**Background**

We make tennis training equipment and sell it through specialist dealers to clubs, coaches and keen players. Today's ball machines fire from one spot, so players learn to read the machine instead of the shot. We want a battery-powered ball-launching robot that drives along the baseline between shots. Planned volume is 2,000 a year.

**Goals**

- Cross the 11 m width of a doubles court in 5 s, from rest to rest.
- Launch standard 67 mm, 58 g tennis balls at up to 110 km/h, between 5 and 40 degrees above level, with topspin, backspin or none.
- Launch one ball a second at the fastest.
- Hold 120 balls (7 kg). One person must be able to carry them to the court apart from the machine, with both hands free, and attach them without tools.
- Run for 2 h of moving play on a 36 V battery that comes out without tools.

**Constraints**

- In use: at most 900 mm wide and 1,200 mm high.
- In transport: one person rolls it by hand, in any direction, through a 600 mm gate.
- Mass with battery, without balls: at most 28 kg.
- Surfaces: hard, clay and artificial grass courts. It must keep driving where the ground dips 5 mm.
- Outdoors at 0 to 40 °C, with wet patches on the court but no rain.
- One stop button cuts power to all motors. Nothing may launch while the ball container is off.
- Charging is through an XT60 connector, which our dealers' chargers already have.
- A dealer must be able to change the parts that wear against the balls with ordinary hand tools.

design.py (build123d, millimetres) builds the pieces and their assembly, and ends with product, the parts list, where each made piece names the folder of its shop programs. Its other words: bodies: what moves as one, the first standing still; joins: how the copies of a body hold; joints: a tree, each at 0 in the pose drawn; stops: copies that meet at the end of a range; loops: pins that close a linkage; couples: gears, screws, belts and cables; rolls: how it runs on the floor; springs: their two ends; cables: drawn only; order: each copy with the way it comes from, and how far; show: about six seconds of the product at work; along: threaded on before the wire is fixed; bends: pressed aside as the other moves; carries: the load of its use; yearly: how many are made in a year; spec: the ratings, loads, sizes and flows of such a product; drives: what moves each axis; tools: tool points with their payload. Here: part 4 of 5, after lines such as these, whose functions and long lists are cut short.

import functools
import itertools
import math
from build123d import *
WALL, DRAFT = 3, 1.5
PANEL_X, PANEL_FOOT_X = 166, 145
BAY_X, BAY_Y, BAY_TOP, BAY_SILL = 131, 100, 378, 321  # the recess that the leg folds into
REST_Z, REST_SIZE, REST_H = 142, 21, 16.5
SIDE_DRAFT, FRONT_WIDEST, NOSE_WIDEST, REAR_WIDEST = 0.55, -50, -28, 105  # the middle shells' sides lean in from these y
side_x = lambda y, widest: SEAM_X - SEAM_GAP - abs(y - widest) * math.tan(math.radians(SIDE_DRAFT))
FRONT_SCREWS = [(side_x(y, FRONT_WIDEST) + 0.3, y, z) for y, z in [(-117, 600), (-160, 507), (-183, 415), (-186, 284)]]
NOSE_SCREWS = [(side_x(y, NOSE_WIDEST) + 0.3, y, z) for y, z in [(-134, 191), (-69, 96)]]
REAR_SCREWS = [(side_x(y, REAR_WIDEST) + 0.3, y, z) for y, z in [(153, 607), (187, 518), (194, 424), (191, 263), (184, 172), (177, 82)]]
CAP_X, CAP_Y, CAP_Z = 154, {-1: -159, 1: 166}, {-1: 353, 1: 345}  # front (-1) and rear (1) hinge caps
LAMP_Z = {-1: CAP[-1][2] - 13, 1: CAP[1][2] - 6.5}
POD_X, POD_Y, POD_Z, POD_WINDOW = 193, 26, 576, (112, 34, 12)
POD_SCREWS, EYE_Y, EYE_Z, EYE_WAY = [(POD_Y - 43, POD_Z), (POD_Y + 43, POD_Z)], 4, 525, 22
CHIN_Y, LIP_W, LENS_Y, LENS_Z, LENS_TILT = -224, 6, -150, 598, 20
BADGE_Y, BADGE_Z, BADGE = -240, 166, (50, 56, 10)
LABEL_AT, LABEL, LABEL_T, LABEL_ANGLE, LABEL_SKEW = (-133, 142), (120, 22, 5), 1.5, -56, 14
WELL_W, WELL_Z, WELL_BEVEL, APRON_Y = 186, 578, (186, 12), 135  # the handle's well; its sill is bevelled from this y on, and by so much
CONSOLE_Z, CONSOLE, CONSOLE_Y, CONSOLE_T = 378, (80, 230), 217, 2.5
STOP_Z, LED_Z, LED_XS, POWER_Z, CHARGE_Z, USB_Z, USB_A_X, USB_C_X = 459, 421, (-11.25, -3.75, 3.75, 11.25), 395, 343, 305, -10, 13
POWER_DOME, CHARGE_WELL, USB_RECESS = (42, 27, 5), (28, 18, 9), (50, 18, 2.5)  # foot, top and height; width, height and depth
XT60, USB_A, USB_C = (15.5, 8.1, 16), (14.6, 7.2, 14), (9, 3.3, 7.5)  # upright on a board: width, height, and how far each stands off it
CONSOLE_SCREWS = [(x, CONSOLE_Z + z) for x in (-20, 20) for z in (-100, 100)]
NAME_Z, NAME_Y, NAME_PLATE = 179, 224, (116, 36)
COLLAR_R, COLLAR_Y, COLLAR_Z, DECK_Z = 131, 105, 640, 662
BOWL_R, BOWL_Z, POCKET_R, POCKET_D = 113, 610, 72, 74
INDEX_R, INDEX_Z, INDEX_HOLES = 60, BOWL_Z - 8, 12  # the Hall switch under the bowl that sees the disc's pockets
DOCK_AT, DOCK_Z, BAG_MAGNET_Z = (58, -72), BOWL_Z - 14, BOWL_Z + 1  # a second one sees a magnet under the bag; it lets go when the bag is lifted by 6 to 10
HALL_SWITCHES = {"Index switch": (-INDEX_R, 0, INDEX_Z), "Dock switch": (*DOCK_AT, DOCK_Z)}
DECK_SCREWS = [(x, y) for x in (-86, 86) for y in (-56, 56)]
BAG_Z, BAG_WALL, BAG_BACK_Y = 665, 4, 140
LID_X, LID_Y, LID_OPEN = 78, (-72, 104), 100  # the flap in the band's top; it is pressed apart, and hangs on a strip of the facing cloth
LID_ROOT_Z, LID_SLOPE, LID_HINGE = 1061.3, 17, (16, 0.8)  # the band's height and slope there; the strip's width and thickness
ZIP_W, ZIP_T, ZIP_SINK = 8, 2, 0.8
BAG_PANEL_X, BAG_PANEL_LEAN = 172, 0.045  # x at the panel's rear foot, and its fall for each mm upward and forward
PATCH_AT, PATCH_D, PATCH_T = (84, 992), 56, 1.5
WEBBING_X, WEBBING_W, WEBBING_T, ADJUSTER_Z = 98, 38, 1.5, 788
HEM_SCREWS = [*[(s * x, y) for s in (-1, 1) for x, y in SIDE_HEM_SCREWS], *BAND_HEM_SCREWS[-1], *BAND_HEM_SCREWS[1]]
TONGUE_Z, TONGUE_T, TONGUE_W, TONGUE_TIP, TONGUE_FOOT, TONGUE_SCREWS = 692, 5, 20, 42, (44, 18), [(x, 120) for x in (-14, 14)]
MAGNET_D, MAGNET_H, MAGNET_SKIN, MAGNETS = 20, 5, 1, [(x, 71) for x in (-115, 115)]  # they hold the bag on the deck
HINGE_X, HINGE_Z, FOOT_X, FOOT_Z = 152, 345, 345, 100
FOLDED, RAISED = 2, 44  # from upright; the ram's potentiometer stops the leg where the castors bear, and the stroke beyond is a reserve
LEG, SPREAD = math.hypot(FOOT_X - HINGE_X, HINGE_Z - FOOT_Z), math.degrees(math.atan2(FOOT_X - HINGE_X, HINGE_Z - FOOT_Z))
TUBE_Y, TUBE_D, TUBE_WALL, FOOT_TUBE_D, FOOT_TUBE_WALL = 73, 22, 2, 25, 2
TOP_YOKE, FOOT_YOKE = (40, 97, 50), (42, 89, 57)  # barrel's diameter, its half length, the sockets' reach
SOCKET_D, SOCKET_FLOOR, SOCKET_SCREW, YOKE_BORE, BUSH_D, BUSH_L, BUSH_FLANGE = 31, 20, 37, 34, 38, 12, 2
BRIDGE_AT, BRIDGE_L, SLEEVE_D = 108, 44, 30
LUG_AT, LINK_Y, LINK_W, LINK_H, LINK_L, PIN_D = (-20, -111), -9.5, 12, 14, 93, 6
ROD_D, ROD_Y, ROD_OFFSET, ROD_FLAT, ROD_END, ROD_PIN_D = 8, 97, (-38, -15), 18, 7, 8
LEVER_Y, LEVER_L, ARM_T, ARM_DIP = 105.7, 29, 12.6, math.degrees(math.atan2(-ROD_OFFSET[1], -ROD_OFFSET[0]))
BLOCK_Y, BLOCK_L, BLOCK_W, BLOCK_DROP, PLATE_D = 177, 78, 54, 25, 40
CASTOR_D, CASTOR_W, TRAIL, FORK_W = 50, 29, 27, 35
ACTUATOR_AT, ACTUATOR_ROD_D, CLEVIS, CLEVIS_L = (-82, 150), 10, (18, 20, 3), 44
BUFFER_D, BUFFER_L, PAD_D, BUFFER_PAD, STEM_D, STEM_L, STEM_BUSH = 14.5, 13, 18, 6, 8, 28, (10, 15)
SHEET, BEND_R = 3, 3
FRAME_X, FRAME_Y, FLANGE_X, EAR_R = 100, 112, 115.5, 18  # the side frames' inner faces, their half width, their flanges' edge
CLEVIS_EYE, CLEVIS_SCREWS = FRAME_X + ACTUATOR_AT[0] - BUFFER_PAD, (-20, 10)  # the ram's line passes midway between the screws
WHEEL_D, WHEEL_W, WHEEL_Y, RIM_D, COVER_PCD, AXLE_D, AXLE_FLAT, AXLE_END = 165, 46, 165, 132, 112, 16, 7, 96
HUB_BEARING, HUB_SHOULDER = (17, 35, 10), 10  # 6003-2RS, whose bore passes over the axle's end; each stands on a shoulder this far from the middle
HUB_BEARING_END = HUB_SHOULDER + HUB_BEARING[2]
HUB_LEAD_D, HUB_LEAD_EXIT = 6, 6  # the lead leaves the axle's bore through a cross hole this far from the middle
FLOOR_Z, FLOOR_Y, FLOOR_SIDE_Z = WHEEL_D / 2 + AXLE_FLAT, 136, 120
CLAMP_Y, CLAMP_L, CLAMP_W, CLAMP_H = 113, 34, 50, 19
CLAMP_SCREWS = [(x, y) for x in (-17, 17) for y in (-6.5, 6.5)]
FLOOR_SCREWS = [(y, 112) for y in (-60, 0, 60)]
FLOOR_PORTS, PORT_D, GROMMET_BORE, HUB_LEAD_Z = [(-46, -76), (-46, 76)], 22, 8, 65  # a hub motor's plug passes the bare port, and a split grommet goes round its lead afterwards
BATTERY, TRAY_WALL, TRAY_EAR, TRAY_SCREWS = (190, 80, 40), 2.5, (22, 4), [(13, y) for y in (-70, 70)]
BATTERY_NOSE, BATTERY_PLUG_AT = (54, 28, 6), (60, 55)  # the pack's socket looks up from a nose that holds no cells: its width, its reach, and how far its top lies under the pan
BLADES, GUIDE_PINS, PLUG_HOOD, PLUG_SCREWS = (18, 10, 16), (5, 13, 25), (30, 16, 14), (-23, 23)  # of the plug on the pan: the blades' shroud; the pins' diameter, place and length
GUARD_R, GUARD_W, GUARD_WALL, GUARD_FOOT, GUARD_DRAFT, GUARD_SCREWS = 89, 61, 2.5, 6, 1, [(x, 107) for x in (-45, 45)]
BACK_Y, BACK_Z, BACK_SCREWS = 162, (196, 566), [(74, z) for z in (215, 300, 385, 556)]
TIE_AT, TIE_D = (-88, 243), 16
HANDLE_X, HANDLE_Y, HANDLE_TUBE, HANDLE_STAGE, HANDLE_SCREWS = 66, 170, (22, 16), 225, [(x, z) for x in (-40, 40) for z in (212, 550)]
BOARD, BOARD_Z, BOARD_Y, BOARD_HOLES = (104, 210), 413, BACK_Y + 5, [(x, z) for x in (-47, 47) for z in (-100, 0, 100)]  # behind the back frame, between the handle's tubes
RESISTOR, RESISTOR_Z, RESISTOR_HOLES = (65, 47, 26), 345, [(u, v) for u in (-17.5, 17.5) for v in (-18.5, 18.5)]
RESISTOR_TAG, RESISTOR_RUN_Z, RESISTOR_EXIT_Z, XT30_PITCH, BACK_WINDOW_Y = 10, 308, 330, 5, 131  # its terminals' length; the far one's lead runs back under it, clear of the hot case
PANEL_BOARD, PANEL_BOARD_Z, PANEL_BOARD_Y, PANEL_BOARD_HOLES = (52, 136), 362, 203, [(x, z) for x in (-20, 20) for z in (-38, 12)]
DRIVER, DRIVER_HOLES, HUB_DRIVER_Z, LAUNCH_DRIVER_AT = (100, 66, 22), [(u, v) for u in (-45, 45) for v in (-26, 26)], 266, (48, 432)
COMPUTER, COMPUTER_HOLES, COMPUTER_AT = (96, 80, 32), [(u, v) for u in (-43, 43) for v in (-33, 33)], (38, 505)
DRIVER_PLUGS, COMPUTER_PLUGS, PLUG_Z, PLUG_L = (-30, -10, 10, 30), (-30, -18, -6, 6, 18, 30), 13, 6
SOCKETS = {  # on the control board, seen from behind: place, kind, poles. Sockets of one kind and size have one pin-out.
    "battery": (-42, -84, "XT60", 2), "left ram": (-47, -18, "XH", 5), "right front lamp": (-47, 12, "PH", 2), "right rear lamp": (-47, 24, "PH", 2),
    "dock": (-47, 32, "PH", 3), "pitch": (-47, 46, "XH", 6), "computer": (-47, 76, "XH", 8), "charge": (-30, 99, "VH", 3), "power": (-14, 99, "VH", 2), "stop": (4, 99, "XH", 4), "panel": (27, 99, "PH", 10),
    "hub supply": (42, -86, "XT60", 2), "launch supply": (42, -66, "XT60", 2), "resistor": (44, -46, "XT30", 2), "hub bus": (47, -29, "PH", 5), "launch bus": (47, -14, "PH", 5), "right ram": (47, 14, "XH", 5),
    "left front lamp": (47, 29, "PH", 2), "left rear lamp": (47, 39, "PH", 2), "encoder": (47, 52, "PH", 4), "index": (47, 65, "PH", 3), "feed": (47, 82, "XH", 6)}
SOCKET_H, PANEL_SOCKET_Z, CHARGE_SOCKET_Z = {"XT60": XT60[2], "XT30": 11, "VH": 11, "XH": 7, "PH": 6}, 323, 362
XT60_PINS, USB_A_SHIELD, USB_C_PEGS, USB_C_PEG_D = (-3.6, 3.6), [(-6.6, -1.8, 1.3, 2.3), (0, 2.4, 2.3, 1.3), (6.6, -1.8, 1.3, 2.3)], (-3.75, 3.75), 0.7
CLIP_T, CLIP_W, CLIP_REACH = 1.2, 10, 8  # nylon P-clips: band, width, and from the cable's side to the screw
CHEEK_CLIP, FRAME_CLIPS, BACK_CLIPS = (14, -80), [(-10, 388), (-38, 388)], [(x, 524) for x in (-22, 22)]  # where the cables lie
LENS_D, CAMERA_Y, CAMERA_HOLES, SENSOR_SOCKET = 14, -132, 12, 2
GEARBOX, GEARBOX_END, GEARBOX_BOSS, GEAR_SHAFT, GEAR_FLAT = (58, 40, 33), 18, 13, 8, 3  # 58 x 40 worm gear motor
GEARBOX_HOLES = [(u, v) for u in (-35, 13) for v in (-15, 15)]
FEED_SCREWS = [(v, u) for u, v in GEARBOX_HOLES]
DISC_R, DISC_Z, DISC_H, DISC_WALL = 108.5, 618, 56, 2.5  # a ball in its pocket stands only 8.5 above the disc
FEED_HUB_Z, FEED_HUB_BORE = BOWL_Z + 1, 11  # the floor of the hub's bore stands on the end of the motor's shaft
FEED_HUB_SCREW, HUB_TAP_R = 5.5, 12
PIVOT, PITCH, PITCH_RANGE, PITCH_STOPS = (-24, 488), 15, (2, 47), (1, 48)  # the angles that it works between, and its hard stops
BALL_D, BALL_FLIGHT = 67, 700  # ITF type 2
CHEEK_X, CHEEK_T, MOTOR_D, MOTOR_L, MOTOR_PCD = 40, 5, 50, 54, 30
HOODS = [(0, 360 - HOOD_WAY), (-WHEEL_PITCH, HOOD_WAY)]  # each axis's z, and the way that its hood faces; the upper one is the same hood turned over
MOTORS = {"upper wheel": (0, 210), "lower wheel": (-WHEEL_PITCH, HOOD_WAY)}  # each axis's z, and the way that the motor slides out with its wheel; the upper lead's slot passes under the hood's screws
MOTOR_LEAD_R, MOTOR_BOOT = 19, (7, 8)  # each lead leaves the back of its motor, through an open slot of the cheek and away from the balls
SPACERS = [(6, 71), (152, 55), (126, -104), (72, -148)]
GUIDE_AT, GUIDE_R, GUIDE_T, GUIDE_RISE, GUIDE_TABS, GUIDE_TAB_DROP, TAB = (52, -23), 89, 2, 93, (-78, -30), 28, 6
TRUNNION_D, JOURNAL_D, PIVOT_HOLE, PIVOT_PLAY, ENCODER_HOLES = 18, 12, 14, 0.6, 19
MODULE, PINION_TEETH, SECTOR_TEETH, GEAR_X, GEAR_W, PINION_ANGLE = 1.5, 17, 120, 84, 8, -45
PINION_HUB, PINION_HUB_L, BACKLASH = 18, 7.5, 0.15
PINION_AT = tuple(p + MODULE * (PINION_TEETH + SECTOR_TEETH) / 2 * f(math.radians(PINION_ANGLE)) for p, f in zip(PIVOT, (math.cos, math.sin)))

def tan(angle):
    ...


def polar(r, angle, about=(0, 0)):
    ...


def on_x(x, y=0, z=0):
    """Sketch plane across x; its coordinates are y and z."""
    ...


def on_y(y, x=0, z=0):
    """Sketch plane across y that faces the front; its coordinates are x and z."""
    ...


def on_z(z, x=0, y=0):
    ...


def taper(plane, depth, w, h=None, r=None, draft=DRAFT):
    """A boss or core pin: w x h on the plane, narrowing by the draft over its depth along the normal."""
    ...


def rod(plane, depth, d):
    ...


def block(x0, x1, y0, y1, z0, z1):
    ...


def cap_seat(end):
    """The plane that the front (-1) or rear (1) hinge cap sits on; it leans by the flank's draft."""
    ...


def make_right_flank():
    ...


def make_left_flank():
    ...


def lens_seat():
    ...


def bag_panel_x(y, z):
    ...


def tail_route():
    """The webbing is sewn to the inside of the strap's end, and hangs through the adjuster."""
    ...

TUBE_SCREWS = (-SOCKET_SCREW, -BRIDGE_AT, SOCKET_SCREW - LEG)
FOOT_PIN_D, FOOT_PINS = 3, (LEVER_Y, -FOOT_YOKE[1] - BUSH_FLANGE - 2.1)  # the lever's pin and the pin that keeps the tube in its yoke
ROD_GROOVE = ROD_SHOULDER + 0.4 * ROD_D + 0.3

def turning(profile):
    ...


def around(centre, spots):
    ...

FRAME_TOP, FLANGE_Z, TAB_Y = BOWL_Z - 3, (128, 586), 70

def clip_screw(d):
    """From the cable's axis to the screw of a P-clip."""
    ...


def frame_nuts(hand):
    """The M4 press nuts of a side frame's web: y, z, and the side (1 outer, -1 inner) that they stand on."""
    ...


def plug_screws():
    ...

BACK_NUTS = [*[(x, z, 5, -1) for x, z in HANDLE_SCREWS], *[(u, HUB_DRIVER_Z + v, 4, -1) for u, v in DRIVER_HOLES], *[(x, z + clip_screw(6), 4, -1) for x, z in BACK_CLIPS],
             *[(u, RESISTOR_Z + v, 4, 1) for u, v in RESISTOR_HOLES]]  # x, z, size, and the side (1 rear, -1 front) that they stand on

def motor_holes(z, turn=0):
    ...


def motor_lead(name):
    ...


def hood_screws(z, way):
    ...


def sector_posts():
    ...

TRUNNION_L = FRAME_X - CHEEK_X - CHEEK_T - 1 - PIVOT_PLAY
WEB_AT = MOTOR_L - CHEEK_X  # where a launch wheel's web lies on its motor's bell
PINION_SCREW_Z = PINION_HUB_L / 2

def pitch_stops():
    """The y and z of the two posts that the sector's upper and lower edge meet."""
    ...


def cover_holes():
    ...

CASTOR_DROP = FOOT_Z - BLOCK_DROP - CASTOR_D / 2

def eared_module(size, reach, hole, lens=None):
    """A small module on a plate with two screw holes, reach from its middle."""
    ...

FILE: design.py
def socketed(unit, back):
    """A sensor with a keyed four-pole socket in its back, which lies at z = back."""
    with BuildPart() as sensor:
        add([unit, block(-5, 5, -2.3, 2.3, back, back - SENSOR_SOCKET)])
        add([block(-4.4, 4.4, -1.7, 1.7, back + 3, back - 9), block(-0.7, 0.7, 0, 3, back, back - 9)], mode=Mode.SUBTRACT)
    return sensor.part


def make_front_camera():
    return socketed(eared_module((17, 24, -8), CAMERA_HOLES, 2.4, (LENS_D, CAMERA_Y - LENS_Y + 3)), -8)


def make_range_sensor():
    return socketed(eared_module((44, 16, 7), 29, 2.4), -1.6)


def make_hall_switch():
    return eared_module((16, 10, 4), INDEX_HOLES, 2.4)


def make_line_camera():
    return socketed(turning([(0, 7), (4, 6), (5.95, 5), (5.95, 0), (9, 0), (9, -12), (0, -12)]), -12)


def make_pitch_encoder():
    with BuildPart() as encoder:
        add([taper(Plane.XY, 2, 2 * ENCODER_HOLES + 10, 18, draft=0), rod(Plane.XY, 10, 27)])
        add([rod(Plane.XY, 4, 18), *[rod(on_z(0, way * ENCODER_HOLES), 2, 4.5) for way in (-1, 1)]], mode=Mode.SUBTRACT)
    return encoder.part


def make_lamp():
    """With a keyed two-pole socket on its back."""
    with BuildPart() as lamp:
        add(turning([(0, -1.5), (8.5, -1.5), (8.5, 0), (6.9, 0), (6.9, 3.5), (6.4, 4), (0, 4)]))
        add(block(-3, 3, -2.3, 2.3, -1.5, -1.5 - SOCKET_H["PH"]))
        add([block(-2.4, 2.4, -1.7, 1.7, -3, -9), block(-0.7, 0.7, 0, 3, -3, -9)], mode=Mode.SUBTRACT)
    return lamp.part


def panel_switch(d, collar, high, deep):
    """The fixed part of a round panel switch; z = 0 is the panel's face."""
    return turning([(0, -5), (d / 2 - 2, -5), (d / 2 - 2, high), (collar / 2 - 1, high), (collar / 2, high - 1), (collar / 2, 0), (d / 2, 0), (d / 2, -9.5), (d / 2 - 0.8, -9.5), (d / 2 - 0.8, -deep), (0, -deep)])


def make_stop_head():
    return turning([(0, 22.5), (9.5, 22.5), (11.5, 24), (13, 24), (15.5, 21.5), (17, 18), (17, 13), (9, 10), (5.9, 10), (5.9, 0), (0, 0)])


def make_power_cap():
    return turning([(0, 5), (6.8, 5), (7.4, 4.4), (7.4, -2), (0, -2)])


def socket(size, r, *mouths):
    """A socket that stands on the panel board and shows through the control panel; each mouth is x, width, height and radius."""
    w, h, deep = size
    with BuildPart() as body:
        add(taper(Plane.XY, deep, w, h, r, 0))
        add([taper(on_z(deep, x), 1.5 - deep, *mouth, 0) for x, *mouth in mouths], mode=Mode.SUBTRACT)
    return body.part


def make_charge_socket():
    return socket(XT60, 0.8, *[(x, 3.5, 3.5, None) for x in XT60_PINS])


# ---- Where each copy stands, what it moves with, and in which order it goes in
PLACES, BODIES, JOINS, JOINTS, LOOPS, DRIVES, SPRINGS = {}, {"frame": []}, [], [], [], [], []
X, Y, Z = Vector(1, 0, 0), Vector(0, 1, 0), Vector(0, 0, 1)
HERE = Location()


def put(piece, place=HERE, body="frame", **joins):
    """Adds a copy and gives its name; joins are kind=other copy."""
    PLACES.setdefault(piece, []).append(place)
    copy = f"{piece}-{len(PLACES[piece])}"
    BODIES.setdefault(body, []).append(copy)
    JOINS.extend([copy, other, kind] for kind, others in joins.items() for other in ([others] if isinstance(others, str) else others))
    return copy


def facing(at, way, across=None):
    return Plane(origin=at, x_dir=across, z_dir=way).location


def spot(place, *point):
    return (place * Pos(*point)).position


def aim(place, way):
    return spot(place, *way) - place.position


def step(copies, way=None, travel=40):
    return {"put": [copies] if isinstance(copies, str) else list(copies), **({"from": [round(v, 5) for v in way], "travel": travel} if way else {})}


def bench(name, steps, way, travel):
    """What is built aside, and then put in as one."""
    return [{"group": name, "steps": steps}, step("@" + name, way, travel)]


# Thread locker is only for screws that clamp metal to metal. Those that pass through plastic or rubber have a dry nylon patch instead,
# and in the PC-ABS shells they are tightened to 0.4 N m
def fasten(piece, spots, way, body="frame", travel=30, **joins):
    return step([put(piece, facing(at, way), body, **joins) for at in spots], way, travel)


def cable_clips(d, screw, places, body="frame"):
    way = aim(places[0], Z)
    return [step([put(f"Cable clip {d}", place, body) for place in places], way), fasten(screw, [spot(place, clip_screw(d), 0, 2 * CLIP_T) for place in places], way, body)]


def joint(name, on, at, axis, kind="hinge", **more):
    JOINTS.append({"name": name, "type": kind, "on": on, "moves": name, "at": list(at), "axis": list(axis), **more})


def drive(name, fixed, moving, rated, peak, speed, **more):
    DRIVES.append({"joint": name, "by": [fixed, moving], "rated": rated, "peak": peak, "speed": speed, **more})


SIDES, ENDS = {1: "right", -1: "left"}, {-1: "front", 1: "rear"}
OUTER_X = FRAME_X + SHEET


def hub_motor(end):
    body, place = f"{ENDS[end]} wheel", facing((0, end * WHEEL_Y, WHEEL_D / 2), Y * end, Z)
    stator, drum = put("Hub stator", place), put("Hub drum", place, body)
    unit = [stator, put("Hub winding", place), drum, *[put(piece, place, body) for piece in ("Hub magnets", "Hub cover", "Hub tyre")], *[put("Hub bearing", place * Pos(0, 0, z), body) for z in (-HUB_BEARING_END, HUB_SHOULDER)]]
    screws = fasten("Screw M4x10", [spot(place, x, y, 22) for x, y in cover_holes()], Y * end, body)
    joint(body, "frame", place.position, Y)
    drive(body, stator, drum, 5, 10, 2800)
    clamp = put("Axle clamp", Pos(0, end * CLAMP_Y, WHEEL_D / 2))
    return [step(unit, Y * end, 80), screws, step(clamp, -Z), fasten("Screw M6x35", [(x, end * CLAMP_Y + y, FLOOR_Z - 1 - CLAMP_H) for x, y in CLAMP_SCREWS], -Z, travel=40)]


def wheel_guard(end):
    """It leans by its draft, so that its inner wall lies flat on the floor pan's lip."""
    place = Rot(0, 0, 90 - 90 * end) * Pos(0, FLOOR_Y - SHEET, WHEEL_D / 2) * Rot(GUARD_DRAFT, 0, 0)
    return [step(put("Wheel guard", place), Z, 100), fasten("Screw M4x8", [(x, end * (FLOOR_Y - SHEET - GUARD_WALL), z) for x, z in GUARD_SCREWS], -Y * end)]


def chassis():
    pan = put("Floor pan")
    steps = [step(pan), *[fasten("Press nut M5", [(s * (FRAME_X - SHEET), y, z) for y, z in FLOOR_SCREWS], -X * s, press=pan) for s in SIDES]]
    steps += [fasten("Press nut M4", [(x, end * FLOOR_Y, z) for x, z in GUARD_SCREWS], Y * end, press=pan) for end in ENDS]
    steps += [fasten("Press nut M4", [(x, y, FLOOR_Z) for x, y in plug_screws()], -Z, press=pan), step(put("Battery plug", Pos(*BATTERY_PLUG_AT, FLOOR_Z)), Z)]
    steps += [fasten("Screw M4x8", [(x, y, FLOOR_Z + SHEET + 3) for x, y in plug_screws()], Z), step(put("Axle beam", Pos(0, 0, FLOOR_Z + SHEET)), Z)]
    return [*steps, *hub_motor(-1), *hub_motor(1), fasten("Grommet", [(x, y, FLOOR_Z + SHEET) for x, y in FLOOR_PORTS], Z), *wheel_guard(-1), *wheel_guard(1)]


def battery():
    """With the legs folded the skirt stands 115 off the floor. Pack and tray come out downward as one, by hand, and that unplugs the pack;
    going in, the plug's guide pins find it 9 before the blades do."""
    place = Pos(0, 0, FLOOR_Z)
    tray = put("Battery tray", place)
    pack = bench("battery", [step(tray), step(put("Battery", place, glue=tray), Z, 50)], -Z, 95)  # on adhesive tape
    return [*pack, fasten("Thumb screw", [(x, y, FLOOR_Z - TRAY_EAR[1]) for x, y in TRAY_SCREWS], -Z)]


def hand_of(s):
    """The left leg is the right one turned round."""
    return Rot(0, 0, 90 - 90 * s)


def leg_place(s):
    return hand_of(s) * Pos(HINGE_X, 0, HINGE_Z) * Rot(0, -SPREAD, 0)


def reach(angle):
    """From the actuator's eye to the bridge's pin, with the leg at this angle from upright."""
    return spot(Pos(HINGE_X, 0, HINGE_Z) * Rot(0, -angle, 0), LUG_AT[0], 0, LUG_AT[1]) - Vector(ACTUATOR_AT[0], 0, ACTUATOR_AT[1])


def stroke(angle):
    return round(reach(angle).length - reach(SPREAD).length, 1)


def actuator_place(s):
    line = reach(SPREAD)
    return hand_of(s) * Pos(ACTUATOR_AT[0], LINK_Y, ACTUATOR_AT[1]) * Rot(0, -math.degrees(math.atan2(line.Z, line.X)), 0)


def clip(place, grip, body):
    return step(put("E-clip", place * Pos(0, 0, -grip - 0.75), body), aim(place, -X), 12)


def pinned(place, grip, pin, body):
    """A headed pin along the place's -z, and its E-clip."""
    return [step(put(pin, place, body), aim(place, Z), 30), clip(place, grip, body)]

def side_frame_steps(s):
    """A side frame with all that it carries; its actuator works the opposite leg."""
    frame, out = put(f"{SIDES[s].title()} frame"), X * s
    steps = [step(frame), *[fasten("Press nut M4", [(s * (FRAME_X + SHEET * (face > 0)), y, z) for y, z, on in frame_nuts(s) if on == face], out * face, press=frame) for face in (-1, 1)]]
    steps.append(fasten("Press nut M4", [(x, y, FRAME_TOP - SHEET) for x, y in DECK_SCREWS if x * s > 0], -Z, press=frame))
    steps += [fasten("Hinge collar", [(s * HINGE_X, end * (FRAME_Y - SHEET), HINGE_Z)], Y * end, press=frame) | {"from": [0, -end, 0]} for end in ENDS]
    stud_at = Vector(s * (HINGE_X + ROD_OFFSET[0]), FRAME_Y, HINGE_Z + ROD_OFFSET[1])
    steps += [step(put("Rod stud", facing(stud_at, Y)), -Y), fasten("Washer M6", [stud_at], Y), fasten("Screw M6x8", [stud_at + Y * 1.6], Y)]
    steps.append(fasten("Pivot bush", [(s * FRAME_X, *PIVOT)], -out, press=frame))
    steps += [fasten("Standoff M4x25", [(s * OUTER_X, y, REST_Z) for y in (-TUBE_Y, TUBE_Y)], out), fasten("Standoff M4x60", [(s * OUTER_X, y, z) for y, z in POD_SCREWS], out)]
    name, place = SIDES[-s], actuator_place(-s)
    stems = lambda x: [(s * x, -s * LINK_Y, ACTUATOR_AT[1] + z) for z in CLEVIS_SCREWS]
    back = FRAME_X - BUFFER_PAD
    clevis = [step(put("Clevis", hand_of(-s) * facing((-back, LINK_Y, ACTUATOR_AT[1]), X, Z))), pins := fasten("Buffer stem", stems(back), out), fasten("Screw M5x10", stems(back - CLEVIS[2]), -out), fasten("Buffer pad", stems(back), out)]
    buffers = [put("Leg buffer", facing(at, -out), press=pin) for at, pin in zip(stems(back + STEM_L), pins["put"])]
    steps += [fasten("Stem bush", stems(OUTER_X), out, press=frame), *bench(f"{name} clevis", clevis, -out, 40), step(buffers, out), springs := fasten("Leg spring", stems(OUTER_X), out)]
    steps += [fasten("Washer M5", stems(back + STEM_L), out), fasten("Screw M5x10", stems(back + STEM_L + 1.5), out)]
    SPRINGS.extend({"copy": copy, "from": ["frame", list(a)], "to": ["frame", list(b)]} for copy, a, b in zip(springs["put"], stems(OUTER_X), stems(back + STEM_L)))
    case, ram = put("Actuator case", place, f"{name} actuator"), put("Actuator rod", place * Pos(reach(SPREAD).length - LINK_L, 0, 0), f"{name} ram")
    steps += [step([case, ram], aim(place, X)), *pinned(facing(spot(place, 0, -CLEVIS[0] / 2, 0), aim(place, -Y), -Z), CLEVIS[0] + 0.1, "Clevis pin", "frame")]
    joint(f"{name} actuator", "frame", place.position, Y)
    joint(f"{name} ram", f"{name} actuator", place.position, aim(place, X), "slide", range=[stroke(FOLDED), stroke(RAISED)])
    drive(f"{name} ram", case, ram, 500, 700, 10)
    if s > 0:
        steps += [fasten("Pitch stop", [(FRAME_X, y, z) for y, z in pitch_stops()], -X), fasten("Countersunk screw M4x12", [(OUTER_X - 0.02, y, z) for y, z in pitch_stops()], X)]
    unit, centre, holes = ("Vision computer", COMPUTER_AT, COMPUTER_HOLES) if s > 0 else ("Motor driver", LAUNCH_DRIVER_AT, DRIVER_HOLES)
    steps += [step(put(unit, facing((s * OUTER_X, *centre), out, Y)), out), fasten("Screw M4x8", [(s * (OUTER_X + 2), y, z) for y, z in around(centre, holes)], out)]
    if s < 0:
        steps += cable_clips(5, "Screw M4x8", [facing((-FRAME_X, y, z), X, -Y) for y, z in FRAME_CLIPS])
        return [*steps, step(put("Pitch encoder", facing((-OUTER_X, *PIVOT), out, Z)), out), fasten("Screw M4x8", [(-OUTER_X - 2, PIVOT[0], PIVOT[1] + z) for z in (-ENCODER_HOLES, ENCODER_HOLES)], out)]
    place = facing((OUTER_X, *PINION_AT), -X, Y)
    mesh = place * Rot(0, 0, -PINION_ANGLE + 180 + 180 / PINION_TEETH)
    motor, shaft = put("Gear motor", place), put("Gear motor shaft", mesh, "pinion")
    joint("pinion", "frame", place.position, X)
    drive("pitch", motor, shaft, 11, 22, 25, brake=True)
    steps += [step([motor, shaft], X), fasten("Screw M4x8", [(FRAME_X, y, z) for y, z in around(PINION_AT, GEARBOX_HOLES)], -X)]
    hub = mesh * Pos(0, 0, OUTER_X - GEAR_X - GEAR_W - PINION_HUB_L)
    return [*steps, step(put("Pinion", hub, "pinion"), -X), fasten("Set screw M4x6", [spot(hub, GEAR_FLAT + 6, 0, PINION_SCREW_Z)], aim(hub, X), "pinion")]


def launcher():
    """A worn wheel is changed with only the front shell off: hood and motor are unscrewed with a short key, and motor and wheel slide out forward."""
    place, head = Pos(0, *PIVOT) * Rot(-PITCH, 0, 0), "pitch"
    at = lambda x, y=0, z=0: spot(place, x, y, z)
    across = lambda x, y=0, z=0: place * on_x(x, y, z).location
    toward = lambda way: aim(place, (0, *polar(1, way)))
    face = CHEEK_X + CHEEK_T
    joint(head, "frame", place.position, -X, range=[angle - PITCH for angle in PITCH_STOPS])

    def trunnion(s):
        pin = put("Trunnion", facing(at(s * face), X * s), head)
        return [step(pin, X * s), fasten("Screw M6x16", [at(s * CHEEK_X)], -X * s, head)]

    steps = [step(put("Left cheek", across(-face), head)), *trunnion(-1), fasten("Encoder magnet", [at(-face - TRUNNION_L - 3.8)], -X, head, glue="Trunnion-1")]
    steps += [fasten("Spacer M5x80", [at(-CHEEK_X, *p) for p in SPACERS], X, head), fasten("Screw M5x12", [at(-face, *p) for p in SPACERS], -X, head), step(put("Ball guide", place, head), X)]
    right = [step(put("Right cheek", across(CHEEK_X), head)), *trunnion(1), fasten("Sector post", [at(face, *p) for p in sector_posts()], X, head), fasten("Screw M6x16", [at(CHEEK_X, *p) for p in sector_posts()], -X, head)]
    steps += [*bench("right cheek", right, X, 40), fasten("Screw M5x12", [at(face, *p) for p in SPACERS], X, head)]
    for name, (z, way) in MOTORS.items():
        stator, rotor = put("Launch stator", across(-CHEEK_X, 0, z) * Rot(0, 0, way), head), put("Launch rotor", across(-CHEEK_X, 0, z), name)
        core = put("Wheel core", across(0, 0, z), name)
        unit = [step([stator, rotor]), *bench(name, [step(core), step(put("Tread", across(0, 0, z), name, overmould=core), X, 70)], X, 70), fasten("Screw M4x8", [at(WEB_AT + 3, *p) for p in motor_holes(z)], X, name)]
        steps += [{"group": f"{name} unit", "steps": unit}, step(f"@{name} unit") | {"path": [list(X * 4), list(toward(way) * 130)]}, fasten("Screw M4x10", [at(-face, *p) for p in motor_holes(z, way)], -X, head)]
        joint(name, head, at(0, 0, z), X)
        drive(name, stator, rotor, 0.4, 0.65, 41400)
    for name, (z, way) in zip(MOTORS, HOODS):
        hood, seats = put("Wheel hood", facing(at(0, 0, z), toward(way), X), head), lambda x: [at(x, *p) for p in hood_screws(z, way)]
        steps += bench(f"{name} hood", [step(hood), *[fasten("Insert M4", seats(s * CHEEK_X), X * s, head, press=hood) for s in SIDES]], toward(way), 50)
        steps += [fasten("Screw M4x10", seats(s * face), X * s, head) for s in SIDES]
    steps += cable_clips(5, "Screw M4x8", [facing(at(-face, *CHEEK_CLIP), -X, aim(place, Y))], head)
    cushions = [put("Cushion", across(GEAR_X, *p), head, glue=f"Sector post-{k + 1}") for k, p in enumerate(sector_posts())]
    return [*steps, step(cushions, X), step(put("Pitch sector", across(GEAR_X), head, press=cushions), X)]


def ball():
    place = Pos(0, *PIVOT) * Rot(-PITCH, 0, 0) * Pos(0, GUIDE_AT[0], GUIDE_AT[1] - GUIDE_R + BALL_D / 2)
    joint("ball", "pitch", place.position, aim(place, -Y), "slide", range=[0, BALL_FLIGHT], loose=True)
    return step(put("Tennis ball", place, "ball"), aim(place, -Y), 300)


def back_frame():
    back, face = put("Back frame"), BACK_Y - SHEET
    handle = [put("Handle sleeves"), put("Handle stage", HERE, "handle stage"), put("Handle grip", HERE, "handle")]
    steps = [step(back), *[fasten(f"Press nut M{size}", [(x, face + SHEET * (side > 0), z) for x, z, *kind in BACK_NUTS if kind == [size, side]], Y * side, press=back) for size, side in ((4, -1), (5, -1), (4, 1))]]
    steps += [fasten("Press nut M5", [(s * (FRAME_X - SHEET), y, z) for y, z in BACK_SCREWS], -X * s, press=back) for s in SIDES]
    steps += [fasten("Board standoff", [(x, face, BOARD_Z + z) for x, z in BOARD_HOLES], Y, press=back) | {"from": [0, -1, 0]}]
    steps += [step(put("Brake resistor", on_y(face, 0, RESISTOR_Z).location), -Y), fasten("Screw M4x8", [(u, face - 3, RESISTOR_Z + v) for u, v in RESISTOR_HOLES], -Y)]
    steps += [step(put("Control board", facing((0, BOARD_Y, BOARD_Z), Y, -X)), Y), fasten("Screw M3x8", [(x, BOARD_Y + 1.6, BOARD_Z + z) for x, z in BOARD_HOLES], Y)]
    steps += [*cable_clips(6, "Screw M4x8", [facing((x, BACK_Y, z), Y, Z) for x, z in BACK_CLIPS]), step(put("Motor driver", facing((0, BACK_Y, HUB_DRIVER_Z), Y, X)), Y)]
    steps += [fasten("Screw M4x8", [(u, BACK_Y + 2, HUB_DRIVER_Z + v) for u, v in DRIVER_HOLES], Y), step(handle, Y)]
    # Spring pins in the bought handle lock each stage at both ends
    joint("handle stage", "frame", (0, HANDLE_Y, WELL_Z), Z, "slide", range=[0, HANDLE_STAGE], holds_by=handle[:2])
    joint("handle", "handle stage", (0, HANDLE_Y, WELL_Z), Z, "slide", range=[0, HANDLE_STAGE], holds_by=handle[1:], after={"handle stage": HANDLE_STAGE})
    return [*steps, fasten("Screw M5x12", [(x, BACK_Y + 5, z) for x, z in HANDLE_SCREWS], Y)]


FEED_TURN = Rot(0, 0, 45)  # parked, with a web of the disc over the outlet


def feeder():
    """The index switch sees a magnet of the disc at each quarter turn, and only homes it. The dock switch sees the bag: without it, feed and launch wheels stop."""
    place = facing((0, 0, FRAME_TOP), Z, Y)
    deck, motor, shaft = put("Deck"), put("Gear motor", place), put("Gear motor shaft", Pos(0, 0, FRAME_TOP) * FEED_TURN, "feed")
    joint("feed", "frame", place.position, Z)
    drive("feed", motor, shaft, 1.8, 3.6, 180)
    steps = [step(deck), fasten("Dock magnet", [(x, y, DECK_Z - MAGNET_SKIN) for x, y in MAGNETS], -Z, glue=deck)]
    for name, (x, y, z) in HALL_SWITCHES.items():
        steps += [step(put(name, facing((x, y, z), Z, Y)), -Z), fasten("Tapping screw 2.2", [(x, y + way * INDEX_HOLES, z - 1.6) for way in (-1, 1)], -Z)]
    steps += [step([motor, shaft], -Z), fasten("Screw M4x8", [(x, y, BOWL_Z) for x, y in FEED_SCREWS], Z, travel=60)]
    hub = Pos(0, 0, FEED_HUB_Z) * FEED_TURN
    fitted = [*bench("deck", steps, Z, 80), fasten("Screw M4x10", [(x, y, BOWL_Z) for x, y in DECK_SCREWS], Z, travel=60)]
    return [*fitted, step(put("Feed hub", hub, "feed"), Z, 70), fasten("Set screw M4x6", [spot(hub, GEAR_FLAT + 6, 0, FEED_HUB_SCREW)], aim(hub, X), "feed")]


def inserts(screws, shell):
    return [fasten("Insert M4", [(s * x, y, z) for x, y, z in screws], X * s, press=shell) for s in SIDES]


def front_shells():
    """The camera's lead is already in the computer, and long enough to be plugged in with the shell held 120 off."""
    shell, nose = put("Front shell"), put("Nose")
    bezel = lens_seat().shift_origin(lens_seat().from_local_coords((0, -20)))
    front = [step(shell), *inserts(FRONT_SCREWS, shell), step(put("Lens bezel", bezel.location, glue=shell), -Y, 80), step(put("Front camera", on_y(CAMERA_Y, 0, LENS_Z).location), Y, 90),
             fasten("Tapping screw 2.2", [(x, CAMERA_Y + 1.6, LENS_Z) for x in (-CAMERA_HOLES, CAMERA_HOLES)], Y, travel=90)]
    lower = [step(nose), *inserts(NOSE_SCREWS, nose), step(put("Nose badge", on_y(BADGE_Y, 0, BADGE_Z).location, glue=nose), -Y), step(put("Warning label", glue=nose), -Y)]
    for s in SIDES:
        way, at = Vector(s, -tan(SIDE_DRAFT), 0).normalized(), Vector(s * side_x(LABEL_AT[0], NOSE_WIDEST), *LABEL_AT)
        lower.append(step(put("Side plate", facing(at + way * LABEL_T * (s < 0), way * s, Z) * Rot(0, 0, LABEL_ANGLE - 90), glue=nose), way))
    return [*bench("front shell", front, -Y, 200), *bench("nose", lower, -Y, 230)]


def rear_shell():
    place = facing((0, CONSOLE_Y, CONSOLE_Z), Y, -X)
    on_board = lambda x, z: facing((x, PANEL_BOARD_Y, z), Y, X)
    steps = [step(put("Control panel", place))]
    for name, part, z, rise, travel in (("stop button", "Stop", STOP_Z, 0, 4), ("power button", "Power", POWER_Z, POWER_DOME[2], 2)):
        at = facing((0, CONSOLE_Y + CONSOLE_T + rise, z), Y, X)
        steps += [step([put(f"{part} switch", at), put(f"{part} button", at, name)], Y), step(put(f"{part} nut", at * Pos(0, 0, -CONSOLE_T)), -Y)]
        joint(name, "frame", at.position, -Y, "slide", range=[0, travel], holds_by=[f"{part} switch-1", f"{part} button-1"])
    board = put("Panel board", facing((0, PANEL_BOARD_Y - 1.6, PANEL_BOARD_Z), Y, -X))
    parts = [put("Charge socket", on_board(0, CHARGE_Z), solder=board), put("USB-A socket", on_board(USB_A_X, USB_Z), solder=board), put("USB-C socket", on_board(USB_C_X, USB_Z), solder=board)]
    parts += [put("Charge lamp", facing((x, CONSOLE_Y - 1, LED_Z), Y, X), solder=board) for x in LED_XS]
    steps += [*bench("panel board", [step(board), step(parts, Y)], -Y, 50), fasten("Tapping screw 2.2", [(x, PANEL_BOARD_Y - 1.6, PANEL_BOARD_Z + z) for x, z in PANEL_BOARD_HOLES], -Y)]
    shell = put("Rear shell")
    fitted = [step(shell), *inserts(REAR_SCREWS, shell), *bench("control panel", steps, Y, 60), fasten("Tapping screw 2.9", [(x, CONSOLE_Y + CONSOLE_T, z) for x, z in CONSOLE_SCREWS], Y)]
    return bench("rear shell", [*fitted, step(put("Name plate", facing((0, NAME_Y + 1.2, NAME_Z), Y, X), glue=shell), Y)], Y, 150)


def flank(s):
    """The pod's two leads are plugged into the computer first. Their free ends hang out of the flank's two openings until the pod goes on."""
    out, name, place = X * s, SIDES[s], actuator_place(s) * Pos(reach(SPREAD).length, 0, 0)
    link = put("Link", place, f"{name} ram")
    steps = [step(link, aim(place, X)), step(put("Link pin", place * Pos(-LINK_L, 0, -8), f"{name} ram", press=link)) | {"path": [list(aim(place, Z) * 20), list(aim(place, X) * 120)]}, step(put(f"{name.title()} flank"), out, 130)]
    steps += [step([put("Leg rest", facing((s * BAY_X, y, REST_Z), out, Y)) for y in (-TUBE_Y, TUBE_Y)], out), fasten("Screw M4x16", [(s * (BAY_X + 5), y, REST_Z) for y in (-TUBE_Y, TUBE_Y)], out)]
    pod = put(f"{name.title()} pod")
    fitted = [step(pod), step(put("Range sensor", facing((s * (POD_X - 12), POD_Y, POD_Z), out, Y)), -out), fasten("Tapping screw 2.2", [(s * (POD_X - 13.6), POD_Y + y, POD_Z) for y in (-29, 29)], -out),
              step(put("Line camera", facing((s * PANEL_X, EYE_Y, EYE_Z), out), glue=pod), -out)]
    steps += [*bench(f"{name} pod", fitted, out, 40), fasten("Screw M4x16", [(s * (PANEL_X + 2.5), y, z) for y, z in POD_SCREWS], out)]
    return [*steps, step(put("Pod window", facing((s * (POD_X - 2), POD_Y, POD_Z), out, Y), glue=pod), out)]  # on tape, which is peeled to reach the pod's screws


def yoke_steps(piece, bush, place, half, body):
    part = put(piece, place, body)
    return [step(part), *[step(put(bush, facing(spot(place, 0, end * (half + BUSH_FLANGE), 0), aim(place, -Y * end), aim(place, X)), body), aim(place, Y * end)) for end in ENDS]]


def castor_block(s, end):
    """A foot block with its castor."""
    name, foot = f"{SIDES[s]} {ENDS[end]}", f"{SIDES[s]} foot"
    place = Pos(s * FOOT_X, end * BLOCK_Y, FOOT_Z) * hand_of(s)
    stem, axle = place * Pos(0, 0, -BLOCK_DROP), place * on_y(0, TRAIL, -BLOCK_DROP - CASTOR_DROP).location
    hood = put("Foot block", place, foot)
    unit = [put("Castor stem", stem, foot), put("Castor fork", stem, f"{name} swivel"), put("Castor hub", axle, f"{name} castor"), put("Castor tyre", axle, f"{name} castor")]
    joint(f"{name} swivel", foot, stem.position, Z)
    joint(f"{name} castor", f"{name} swivel", axle.position, Y)
    plate = put("End plate", facing(spot(Pos(place.position), 0, end * (BLOCK_L / 2 + 2), 0), -Y * end), foot, glue=f"Foot tube-{len(PLACES['Foot tube'])}")
    return [step(hood, Y * end, 90), step(unit, -Z), fasten("Set screw M4x12", [spot(place, FOOT_TUBE_D / 2 + 12, 0, 0)], X * s, foot), step(plate, Y * end)]


def leg(s):
    name, place, out = SIDES[s], leg_place(s), X * s
    body, foot, bar = f"{name} leg", f"{name} foot", f"{name} rod"
    down, inward, hinge, ankle = aim(place, -Z), aim(place, -X), place.position, spot(place, 0, 0, -LEG)
    top, low = (p + Vector(s * ROD_OFFSET[0], ROD_Y, ROD_OFFSET[1]) for p in (hinge, ankle))
    joint(body, "frame", hinge, -Y * s, range=[round(angle - SPREAD, 1) for angle in (FOLDED, RAISED)])
    joint(foot, body, ankle, Y)
    joint(bar, "frame", top, Y)
    LOOPS.extend([{"between": [f"{name} ram", body], "at": list(spot(place, LUG_AT[0], LINK_Y, LUG_AT[1])), "axis": [0, 1, 0]}, {"between": [bar, foot], "at": list(low), "axis": [0, 1, 0]}])
    steps = [step(put("Levelling rod", Pos(top) * Rot(0, -s * SPREAD, 0), bar)) | {"path": [list(Y * -6.5), list(down * 90)]}, clip(facing(top + Y * (FRAME_Y - ROD_Y), Y, -out), ROD_GROOVE, "frame")]
    ladder = yoke_steps("Top yoke", "Hinge bush", place, TOP_YOKE[1], body)
    ladder += [step([put("Leg tube", place * Pos(0, y, 0), body) for y in (-TUBE_Y, TUBE_Y)], down), step(put("Bridge", place * Pos(0, 0, -BRIDGE_AT), body), down, 220)]
    ladder += bench(f"{name} foot yoke", yoke_steps("Foot yoke", "Foot bush", place * Pos(0, 0, -LEG) * Rot(180, 0, 0), FOOT_YOKE[1], body), down, 50)
    seats = zip(TUBE_SCREWS, (SOCKET_D / 2 - 0.2, SLEEVE_D / 2, SOCKET_D / 2 - 0.1))
    ladder.append(fasten("Tapping screw 3.5x9.5", [spot(place, -r, y, z) for z, r in seats for y in (-TUBE_Y, TUBE_Y)], inward, body))
    dip = Pos(ankle) * Rot(0, -s * ARM_DIP, 0)
    tube_copy = put("Foot tube", Pos(ankle), foot)
    lever = put("Lever", dip * Pos(0, LEVER_Y, 0) * hand_of(s), foot)
    ladder += [step(tube_copy, Y, 330), step(lever, Y, 140), step(put("Lever pin", Pos(ankle + Vector(0, LEVER_Y, -20)), foot, press=lever), Z, 45), step(put("Stop pin", Pos(ankle + Vector(0, FOOT_PINS[1], -15)), foot, press=tube_copy), Z)]
    steps += bench(body, [*ladder, *castor_block(s, -1), *castor_block(s, 1)], out, 80)
    steps += [step(put("Hinge shaft", facing(hinge, Y)), Y, 330)]
    for end in ENDS:
        steps += [fasten("Washer M6", [hinge + Y * end * FRAME_Y], Y * end, travel=80), fasten("Screw M6x12", [hinge + Y * end * (FRAME_Y + 1.6)], Y * end, travel=90)]
    steps += pinned(facing(spot(place, LUG_AT[0], LINK_Y - LINK_W / 2 - 3.4, LUG_AT[1]), aim(place, -Y), -inward), LINK_W + 6.9, "Bridge pin", body)
    return [*steps, *pinned(facing(low + Y * (FRAME_Y - ROD_Y), Y, Z), ROD_GROOVE, "Rod pin", foot)]


def caps(s):
    steps = []
    for end in ENDS:
        seat = cap_seat(end)
        place = facing((s * CAP_X, CAP_Y[end], CAP_Z[end]), (s * seat.z_dir.X, seat.z_dir.Y, 0), Z)
        cap = put(f"{ENDS[end].title()} cap", place, glue=f"{SIDES[s].title()} flank-1")  # on foam tape, which is peeled to reach the hinge screw
        lamp = put("Lamp", place * Pos(0, 0, LAMP_Z[end]), glue=cap)
        steps += bench(f"{SIDES[s]} {ENDS[end]} cap", [step(cap), step(lamp, aim(place, -Z))], X * s, 70)
    return steps


def bag_lid(front, back):
    """The flap that the bag is filled through, with a zip along each edge."""
    root = Pos(0, LID_Y[0], LID_ROOT_Z) * Rot(LID_SLOPE, 0, 90)
    lid = put("Bag lid", HERE, "lid")
    strip = put("Lid hinge", root, sew=[front, lid])
    joint("lid", "frame", spot(root, 0, 0, LID_HINGE[1] / 2), X, range=[0, LID_OPEN], flexes=strip, holds_by="hand")
    steps = [step(lid, Z), step(strip, Z)]
    for s in SIDES:
        middle = s * (LID_X + ZIP_W / 2)
        inner, outer = put("Zip tape", Pos(middle - s * ZIP_W / 4, 0, 0), "lid", sew=lid), put("Zip tape", Pos(middle + s * ZIP_W / 4, 0, 0), sew=[front, back])
        steps += [step(outer, Z), step(inner, Z), step(put("Zip slider", Pos(middle, 0, 0), "lid"), Z)]  # the slider is run back to the root before the flap is lifted
    return steps


def bag():
    """The soft panels are sewn round the funnel; then floor and disc are screwed on from below. The disc stays in the bag.
    Docked out of step, it rides 5 high on the hub's square while the bag seats, and the hub turns slowly until it has dropped."""
    funnel = put("Bag funnel")
    front, back = put("Band front"), put("Band back", sew="Band front-1")
    steps = [step(funnel), step(put("Separator", Pos(0, 0, TONGUE_Z)), Z), fasten("Tapping screw 3.5x16", [(x, y, TONGUE_Z + TONGUE_T) for x, y in TONGUE_SCREWS], Z)]
    steps += [step(front, -Y, 100), step(put("Bag window", sew=front), -Y), step(back, Y), *bag_lid(front, back)]
    steps.append(step(put("Back pad", glue=back), Y))  # it is also stitched round its edge
    steps += [step(put(f"{name.title()} bag side", sew=[front, back]), X * s, 60) for s, name in SIDES.items()]
    way = Vector(1, -BAG_PANEL_LEAN, BAG_PANEL_LEAN)
    steps.append(step(put("Bag patch", facing((bag_panel_x(*PATCH_AT), *PATCH_AT), way), sew="Right bag side-1"), X))
    for s, name in SIDES.items():
        strap = put(f"{name.title()} strap", sew=back)
        tail = put("Strap tail", Pos(s * WEBBING_X, 0, 0), sew=strap)
        adjuster = put("Adjuster", facing((s * WEBBING_X, tail_route()[2][0].X + WEBBING_T / 2, ADJUSTER_Z), Y, X), sew=tail)  # the anchor is sewn round one bar and the tail slides through the other
        steps += [step(put("Strap anchor", Pos(s * WEBBING_X, 0, 0), sew=[back, tail]), Y), step(tail, Y), step(strap, Y), step(adjuster, Y)]
    floor = put("Bag floor", rests="Deck-1")  # two pairs of magnets also hold it down, with 70 N through their skins
    disc = put("Feed disc", Pos(0, 0, DISC_Z) * FEED_TURN, "feed")
    sump = [step(floor), step([put("Dock magnet", Pos(x, y, DECK_Z + MAGNET_SKIN), glue=floor) for x, y in MAGNETS], Z), step(put("Bag magnet", Pos(*DOCK_AT, BAG_MAGNET_Z), glue=floor), -Z)]
    sump += bench("feed disc", [step(disc), step([put("Index magnet", Pos(*polar(INDEX_R, a), DISC_Z), "feed", press=disc) for a in range(0, 360, 90)], -Z)], Z, 70)
    return bench("bag", [*steps, *bench("bag floor", sump, -Z, 130), fasten("Tapping screw 2.9", [(x, y, BAG_Z) for x, y in HEM_SCREWS], -Z)], Z, 70)


def frame_screws(s, spots):
    return fasten("Screw M5x10", [(s * OUTER_X, y, z) for y, z in spots], X * s)


def shell_screws(spots):
    return [fasten("Screw M4x8", [(s * (x + WALL), y, z) for x, y, z in spots], X * s) for s in SIDES]


ORDER = [
    *chassis(),
    *bench("left frame", side_frame_steps(-1), -X, 240), frame_screws(-1, FLOOR_SCREWS),
    *bench("launcher", launcher(), X, 240), step(put("Tie bar", facing((0, *TIE_AT), X)), -Y, 80), fasten("Screw M6x12", [(-OUTER_X, *TIE_AT)], -X),
    *bench("right frame", side_frame_steps(1), X, 240), frame_screws(1, FLOOR_SCREWS), fasten("Screw M6x12", [(OUTER_X, *TIE_AT)], X),
    *bench("back frame", back_frame(), Y, 140), *[frame_screws(s, BACK_SCREWS) for s in SIDES],
    *feeder(), *flank(1), *flank(-1), *front_shells(), *shell_screws(FRONT_SCREWS + NOSE_SCREWS),
    *leg(1), *leg(-1), *caps(1), *caps(-1), *rear_shell(), *shell_screws(REAR_SCREWS),
    *battery(), *bag(), ball(),
]


# ---- Electrics
# Battery rail: 36 V (42 V full), 20 A protection board, blade plug on the floor pan, 25 A 58 V fuse on the control board. The charge socket feeds it through a 5 A fuse at each end of its lead,
#   and through a diode that keeps that lead dead without a charger.
# Motor rail: through two MOSFET switches in series. Each is opened by its own contact of the stop button and by its own output of the controller.
#   The first charges the rail through 100 ohm before the second closes. The controller reads the voltage behind each, and won't start if one fails to open.
#   It feeds the hub driver, the launch driver, and the 24 V 3 A converter of the four H-bridges. The controller holds these to 19 A in all, 10 A a cell with the logic; a sprint takes 17.
# Braking: the pack takes 4 A at most, and a chopper puts the rest into the 4.7 ohm resistor (a 3 mm silicone core from each terminal). Its comparator works by itself from 45 V, 430 W.
# Stop: the second contact also takes the enable line from both drivers and shuts the 24 V converter down. The drivers, on 5 V from the logic rail, brake their motors,
#   and the chopper empties the rail; the worms and screws hold without power.
# Logic rail: 36 V through a 3 A fuse and the power button to the computer and to the 5 V 3 A converter (drivers' logic, lamps, USB outlet), and 3.3 V 0.3 A from that.
#   The USB outlet gives 0.5 A through a switch on the panel board, which holds a short to about 1 A; with it the converter carries 2 A at most.
# Hub motors (3 phases 15 A peak, Hall sensors): hub driver, one 6 mm cable each through the axle. Launch motors (15 A peak, Hall sensors): launch driver, 5 mm.
#   The dip in the launch wheels' speed counts each ball.
# Both drivers: a 7 mm supply cable, and a 3 mm cable for CAN, 5 V and enable, from the control board.
# Pitch and feed gear motors (1.5 A peak, with encoders) and the two leg actuators (1.5 A peak, with end switches and potentiometers): one H-bridge each, 4 mm.
# Pitch encoder (I2C), index switch and dock switch: 3 mm each. Only the dock switch stops feed and launch wheels when the bag is off; the index switch finds the disc's park.
# Four lamps: one switched output, 3 mm with two cores and a plug at each end.
# Stop and power buttons: 4 mm each. Panel board: 5 mm for signals and 4 mm for charging. These four are long enough to hold the rear shell 80 off while they are plugged in.
# Front camera, line cameras and obstacle sensors: 5 V from the vision computer's sockets, 3 mm. The computer: 36 V and CAN from the control board, 4 mm.
# The launch leads and the left pod's leads lie in clips; the others are tied into looms and to the frame
def lead(d, *corners):
    """A cable that is bent to three diameters at its corners. A corner is a point on the frame, or a body and a point."""
    bodies, points = zip(*[(c[0], Vector(c[1])) if isinstance(c, tuple) and isinstance(c[0], str) else ("frame", Vector(c)) for c in corners])
    ways = [(b - a).normalized() for a, b in zip(points, points[1:])]
    through = [(bodies[0], points[0], ways[0])]
    for body, point, before, after in zip(bodies[1:], points[1:], ways, ways[1:]):
        run = 3.1 * d * tan(before.get_angle(after) / 2)
        through += [(body, point - before * run, before), (body, point + after * run, after)]
    through.append((bodies[-1], points[-1], ways[-1]))
    return {"d": d, "finish": "black rubber", "through": [[body, [round(v, 1) for v in point], [round(v, 3) for v in way]] for body, point, way in through]}


LOOM_Y, MAINS_Y, UNDER_Z = 192, 208, 185  # thin and thick cables behind the control board, and the way between wheel guard and back frame

def board_plug(name, y=LOOM_Y):
    """The last corner behind a socket of the control board, and the socket's mouth."""
    x, z, kind, _ = SOCKETS[name]
    return (-x, y, BOARD_Z + z), (-x, BOARD_Y + 1.6 + SOCKET_H[kind], BOARD_Z + z)


def loom(name, x, y, z):
    """From a corner beside the back frame, round the handle's tube to a socket."""
    corner, mouth = board_plug(name)
    return (x, y, z), (x, *corner[1:]), corner, mouth


def hub_plug(k, z):
    x, y = DRIVER_PLUGS[k], BACK_Y + PLUG_Z
    return (x, y, z), (x, y, HUB_DRIVER_Z - DRIVER[1] / 2 - PLUG_L)


def launch_plug(k, z):
    x, y = -OUTER_X - PLUG_Z, LAUNCH_DRIVER_AT[0] + DRIVER_PLUGS[k]
    return (x, y, z), (x, y, LAUNCH_DRIVER_AT[1] - DRIVER[1] / 2 - PLUG_L)


def computer_plug(k, z):
    x, y = OUTER_X + PLUG_Z, COMPUTER_AT[0] + COMPUTER_PLUGS[k]
    return (x, y, z), (x, y, COMPUTER_AT[1] + COMPUTER[1] / 2 + PLUG_L)


def hub_lead(end, *corners):
    (x, y), z = FLOOR_PORTS[end > 0], WHEEL_D / 2
    return lead(HUB_LEAD_D, (0, end * (WHEEL_Y - HUB_LEAD_EXIT), z), (0, y, z), (x, y, HUB_LEAD_Z), *corners)


def on_head(*point):
    return "pitch", spot(Pos(0, *PIVOT) * Rot(-PITCH, 0, 0), *point)


def launch_lead(name, k, plug_z, *bow):
    """From a motor's boot, in a free bow beside the pivot to its clip on the frame. Each bow is 40 or more longer than its span at any pitch;
    out of its clips, the lead lets its motor come 130 forward."""
    (y, z), x = FRAME_CLIPS[k], CLIP_T + 2.5 - FRAME_X
    start = [on_head(-CHEEK_X - out, *motor_lead(name)) for out in (MOTOR_BOOT[1], 37)]
    return lead(5, *start, *bow[:-1], (x, y, bow[-1]), (x, y, plug_z), *launch_plug(k, plug_z))


def ram_lead(s, *corners):
    """It hangs in a bow, which lets the actuator swing and ride on its springs."""
    at = lambda z: (f"{SIDES[s]} actuator", spot(actuator_place(s), 28, -24, z))
    return lead(4, at(-14.5), at(-42), *corners)


def resistor_lead(end, *corners):
    """One core from the terminal at this end, through the middle of the back frame's window, to its own pole of the plug. Corners are x and z."""
    y, pole = BACK_Y - SHEET - RESISTOR[2] / 2, -end * XT30_PITCH / 2
    run = [(end * (RESISTOR[0] / 2 + RESISTOR_TAG), RESISTOR_Z), *corners]
    outside = [(-78, BACK_WINDOW_Y, RESISTOR_EXIT_Z), *loom("resistor", -104, BACK_WINDOW_Y, RESISTOR_EXIT_Z)]
    return lead(3, *[(x, y, z) for x, z in run], *[Vector(corner) + Z * pole for corner in outside])


def lamp_lead(s, end):
    """With 80 of slack inside the flank: its plug hangs out of the hinge way until the cap goes on."""
    back = cap_seat(end).from_local_coords((0, 0, LAMP_Z[end] - 1.5 - SOCKET_H["PH"]))
    front = [(152, -138, HINGE_Z), (126, -142, 280), (88, -126, 280), (88, -104, 320), (84, 121, 320)]
    inside = front if end < 0 else [(152, 138, HINGE_Z), (124, 146, 285), (117, 164, 305), (117, 172, 385)]
    return lead(3, *[(s * x, y, z) for x, y, z in (back, *inside)], *loom(f"{SIDES[s]} {ENDS[end]} lamp", *((s * 104, 121, 320) if end < 0 else (s * 112, 176, 415))))


def service_loop(s, mouth, y, z):
    """From a pod's socket down to z inside the flank and across to y: 100 of slack or more, so that the pod is plugged in outside."""
    return [(s * a, b, c) for a, b, c in (mouth, (141, *mouth[1:]), (141, mouth[1], z), (141, y, z))]


def pod_lead(side, plug, *corners):
    """From the left pod round the back of the frame, through two clips, to the computer."""
    z, y = BACK_CLIPS[0][1] + 1.5 * side, BACK_Y + CLIP_T + 3
    behind = [(123, 128 + 3 * side, z), (104, 184, z), (52, 184, z), (40, y, z)]
    return lead(3, *corners, *[(-a, b, c) for a, b, c in behind], *behind[::-1], (125, 110 + 4 * side, 590 + 3 * side), *computer_plug(plug, 590 + 3 * side))


BATTERY_LEAD = (BATTERY_PLUG_AT[0], BATTERY_PLUG_AT[1] + PLUG_HOOD[1] / 2, FLOOR_Z + SHEET + 3 + PLUG_HOOD[2] / 2)
EYE_LEAD, RANGE_LEAD = (PANEL_X - 12 - SENSOR_SOCKET, EYE_Y, EYE_Z), (POD_X - 13.6 - SENSOR_SOCKET, POD_Y, POD_Z)
MOTOR_END = GEARBOX_END - GEARBOX[0] - 62
PITCH_LEAD = (OUTER_X + GEARBOX[2] / 2, PINION_AT[0] + MOTOR_END, PINION_AT[1])
FEED_LEAD = (-13, MOTOR_END + 5, FRAME_TOP - GEARBOX[2] / 2)
CHEEK_RUN = -CHEEK_X - CHEEK_T - CLIP_T - 2.5, CHEEK_CLIP[0]
PANEL_BACK, PANEL_FACE = PANEL_BOARD_Y - 1.6, CONSOLE_Y + CONSOLE_T
CABLES = [
    lead(7, BATTERY_LEAD, (BATTERY_LEAD[0], 90, BATTERY_LEAD[2]), (66, 90, 146), (74, 130, UNDER_Z), (52, MAINS_Y, UNDER_Z), *board_plug("battery", MAINS_Y)),
    lead(7, *hub_plug(3, UNDER_Z)[::-1], (-42, MAINS_Y, UNDER_Z), *board_plug("hub supply", MAINS_Y)),
    lead(3, *hub_plug(2, 208)[::-1], (10, 196, 208), (-96, 196, 208), (-96, 200, 384), *board_plug("hub bus")),
    hub_lead(-1, (*FLOOR_PORTS[0], 122), (-24, -34, 122), (-30, 108, 122), (-30, 108, UNDER_Z), *hub_plug(0, UNDER_Z)),
    hub_lead(1, (*FLOOR_PORTS[1], 150), (-10, 115, UNDER_Z), *hub_plug(1, UNDER_Z)),
    lead(7, *launch_plug(3, 345)[::-1], (-116, 46, 280), (-66, 46, 280), (-72, 120, UNDER_Z), (-84, MAINS_Y - 2, UNDER_Z), (-88, MAINS_Y - 2, 347), *board_plug("launch supply", MAINS_Y)),
    lead(3, *launch_plug(2, 350)[::-1], (-116, 30, 300), (-80, 30, 300), (-80, 138, 272), *loom("launch bus", -108, 138, 272)),
    resistor_lead(-1, (-56, RESISTOR_Z)), resistor_lead(1, (56, RESISTOR_Z), (56, RESISTOR_RUN_Z), (-50, RESISTOR_RUN_Z)),
    launch_lead("lower wheel", 0, 354, on_head(*CHEEK_RUN, -110), on_head(*CHEEK_RUN, -30), 462), launch_lead("upper wheel", 1, 342, (-78, -97, 448), 424),
    lead(4, PITCH_LEAD, (PITCH_LEAD[0], -70, PITCH_LEAD[2]), (114, -70, 294), (78, -70, 294), (78, 134, 272), *loom("pitch", 108, 134, 272)),
    lead(4, FEED_LEAD, (-50, *FEED_LEAD[1:]), (-50, 100, FEED_LEAD[2]), (-64, 124, 572), *loom("feed", -113, 140, 572)),
    lead(3, (-INDEX_R, 0, INDEX_Z - 1.6), (-INDEX_R, 0, 580), (-72, 116, 572), *loom("index", -107, 126, 572)),
    lead(3, (*DOCK_AT, DOCK_Z - 1.6), (*DOCK_AT, 580), (72, 116, 572), *loom("dock", 102.5, 126, 572)),
    lead(3, (-OUTER_X - 5, PIVOT[0] + 13.5, PIVOT[1]), (-OUTER_X - 5, 20, PIVOT[1]), (-121, 70, PIVOT[1]), (-121, 122, PIVOT[1]), *loom("encoder", -110, 150, 478)),
    ram_lead(1, (-60, 96, 118), (-84, 104, 160), (-84, 124, 240), *loom("right ram", -112, 124, 240)), ram_lead(-1, (40, 100, 116), (54, 110, 200), (80, 134, 240), *loom("left ram", 104, 134, 240)),
    lead(4, (0, PANEL_FACE - 28, STOP_Z), (0, 176, STOP_Z), (9, 180, 422), (-18, LOOM_Y, 422), (-18, LOOM_Y, 480), *board_plug("stop")),
    lead(4, (0, PANEL_FACE + POWER_DOME[2] - 30, POWER_Z), (0, 181, POWER_Z), (30, 181, 395), (20, LOOM_Y + 8, 470), *board_plug("power", LOOM_Y + 8)),
    lead(5, (0, PANEL_BACK - SOCKET_H["PH"], PANEL_SOCKET_Z), (0, 176, PANEL_SOCKET_Z), (-36, 178, 320), (-27, LOOM_Y, 385), *board_plug("panel")),
    lead(4, (0, PANEL_BACK - SOCKET_H["VH"], CHARGE_SOCKET_Z), (0, 176, CHARGE_SOCKET_Z), (4, 180, 332), (32, LOOM_Y, 332), *board_plug("charge", LOOM_Y + 2)),
    lead(4, *computer_plug(5, 566)[::-1], (132, 98, 562), (132, 102, 500), *loom("computer", 111, 150, 495)),
    lead(3, *service_loop(1, EYE_LEAD, -28, 460), (141, -28, 562), *computer_plug(0, 562)),
    lead(3, *service_loop(1, RANGE_LEAD, 50, 490), (141, 50, 572), *computer_plug(1, 572)),
    lead(3, (0, CAMERA_Y + 8 + SENSOR_SOCKET, LENS_Z), (0, -110, LENS_Z), (62, -112, 590), (86, -134, 566), (86, -134, 490), (86, -106, 490), (80, -84, 556), (116, -64, 556), (116, -40, 587), *computer_plug(2, 587)),
    pod_lead(-1, 4, *service_loop(-1, EYE_LEAD, 34, 476), (-126, 34, EYE_Z)), pod_lead(1, 3, *service_loop(-1, RANGE_LEAD, 56, 490), (-141, 56, 550)),
    *[lamp_lead(s, end) for s in SIDES for end in ENDS],
]


def copies(name, piece):
    return [place * piece for place in PLACES[name]]


if __name__ == "__main__":
    assembly = Compound(children=[
        *copies("Right flank", make_right_flank()),  # Right flank
        *copies("Left flank", make_left_flank()),  # Left flank
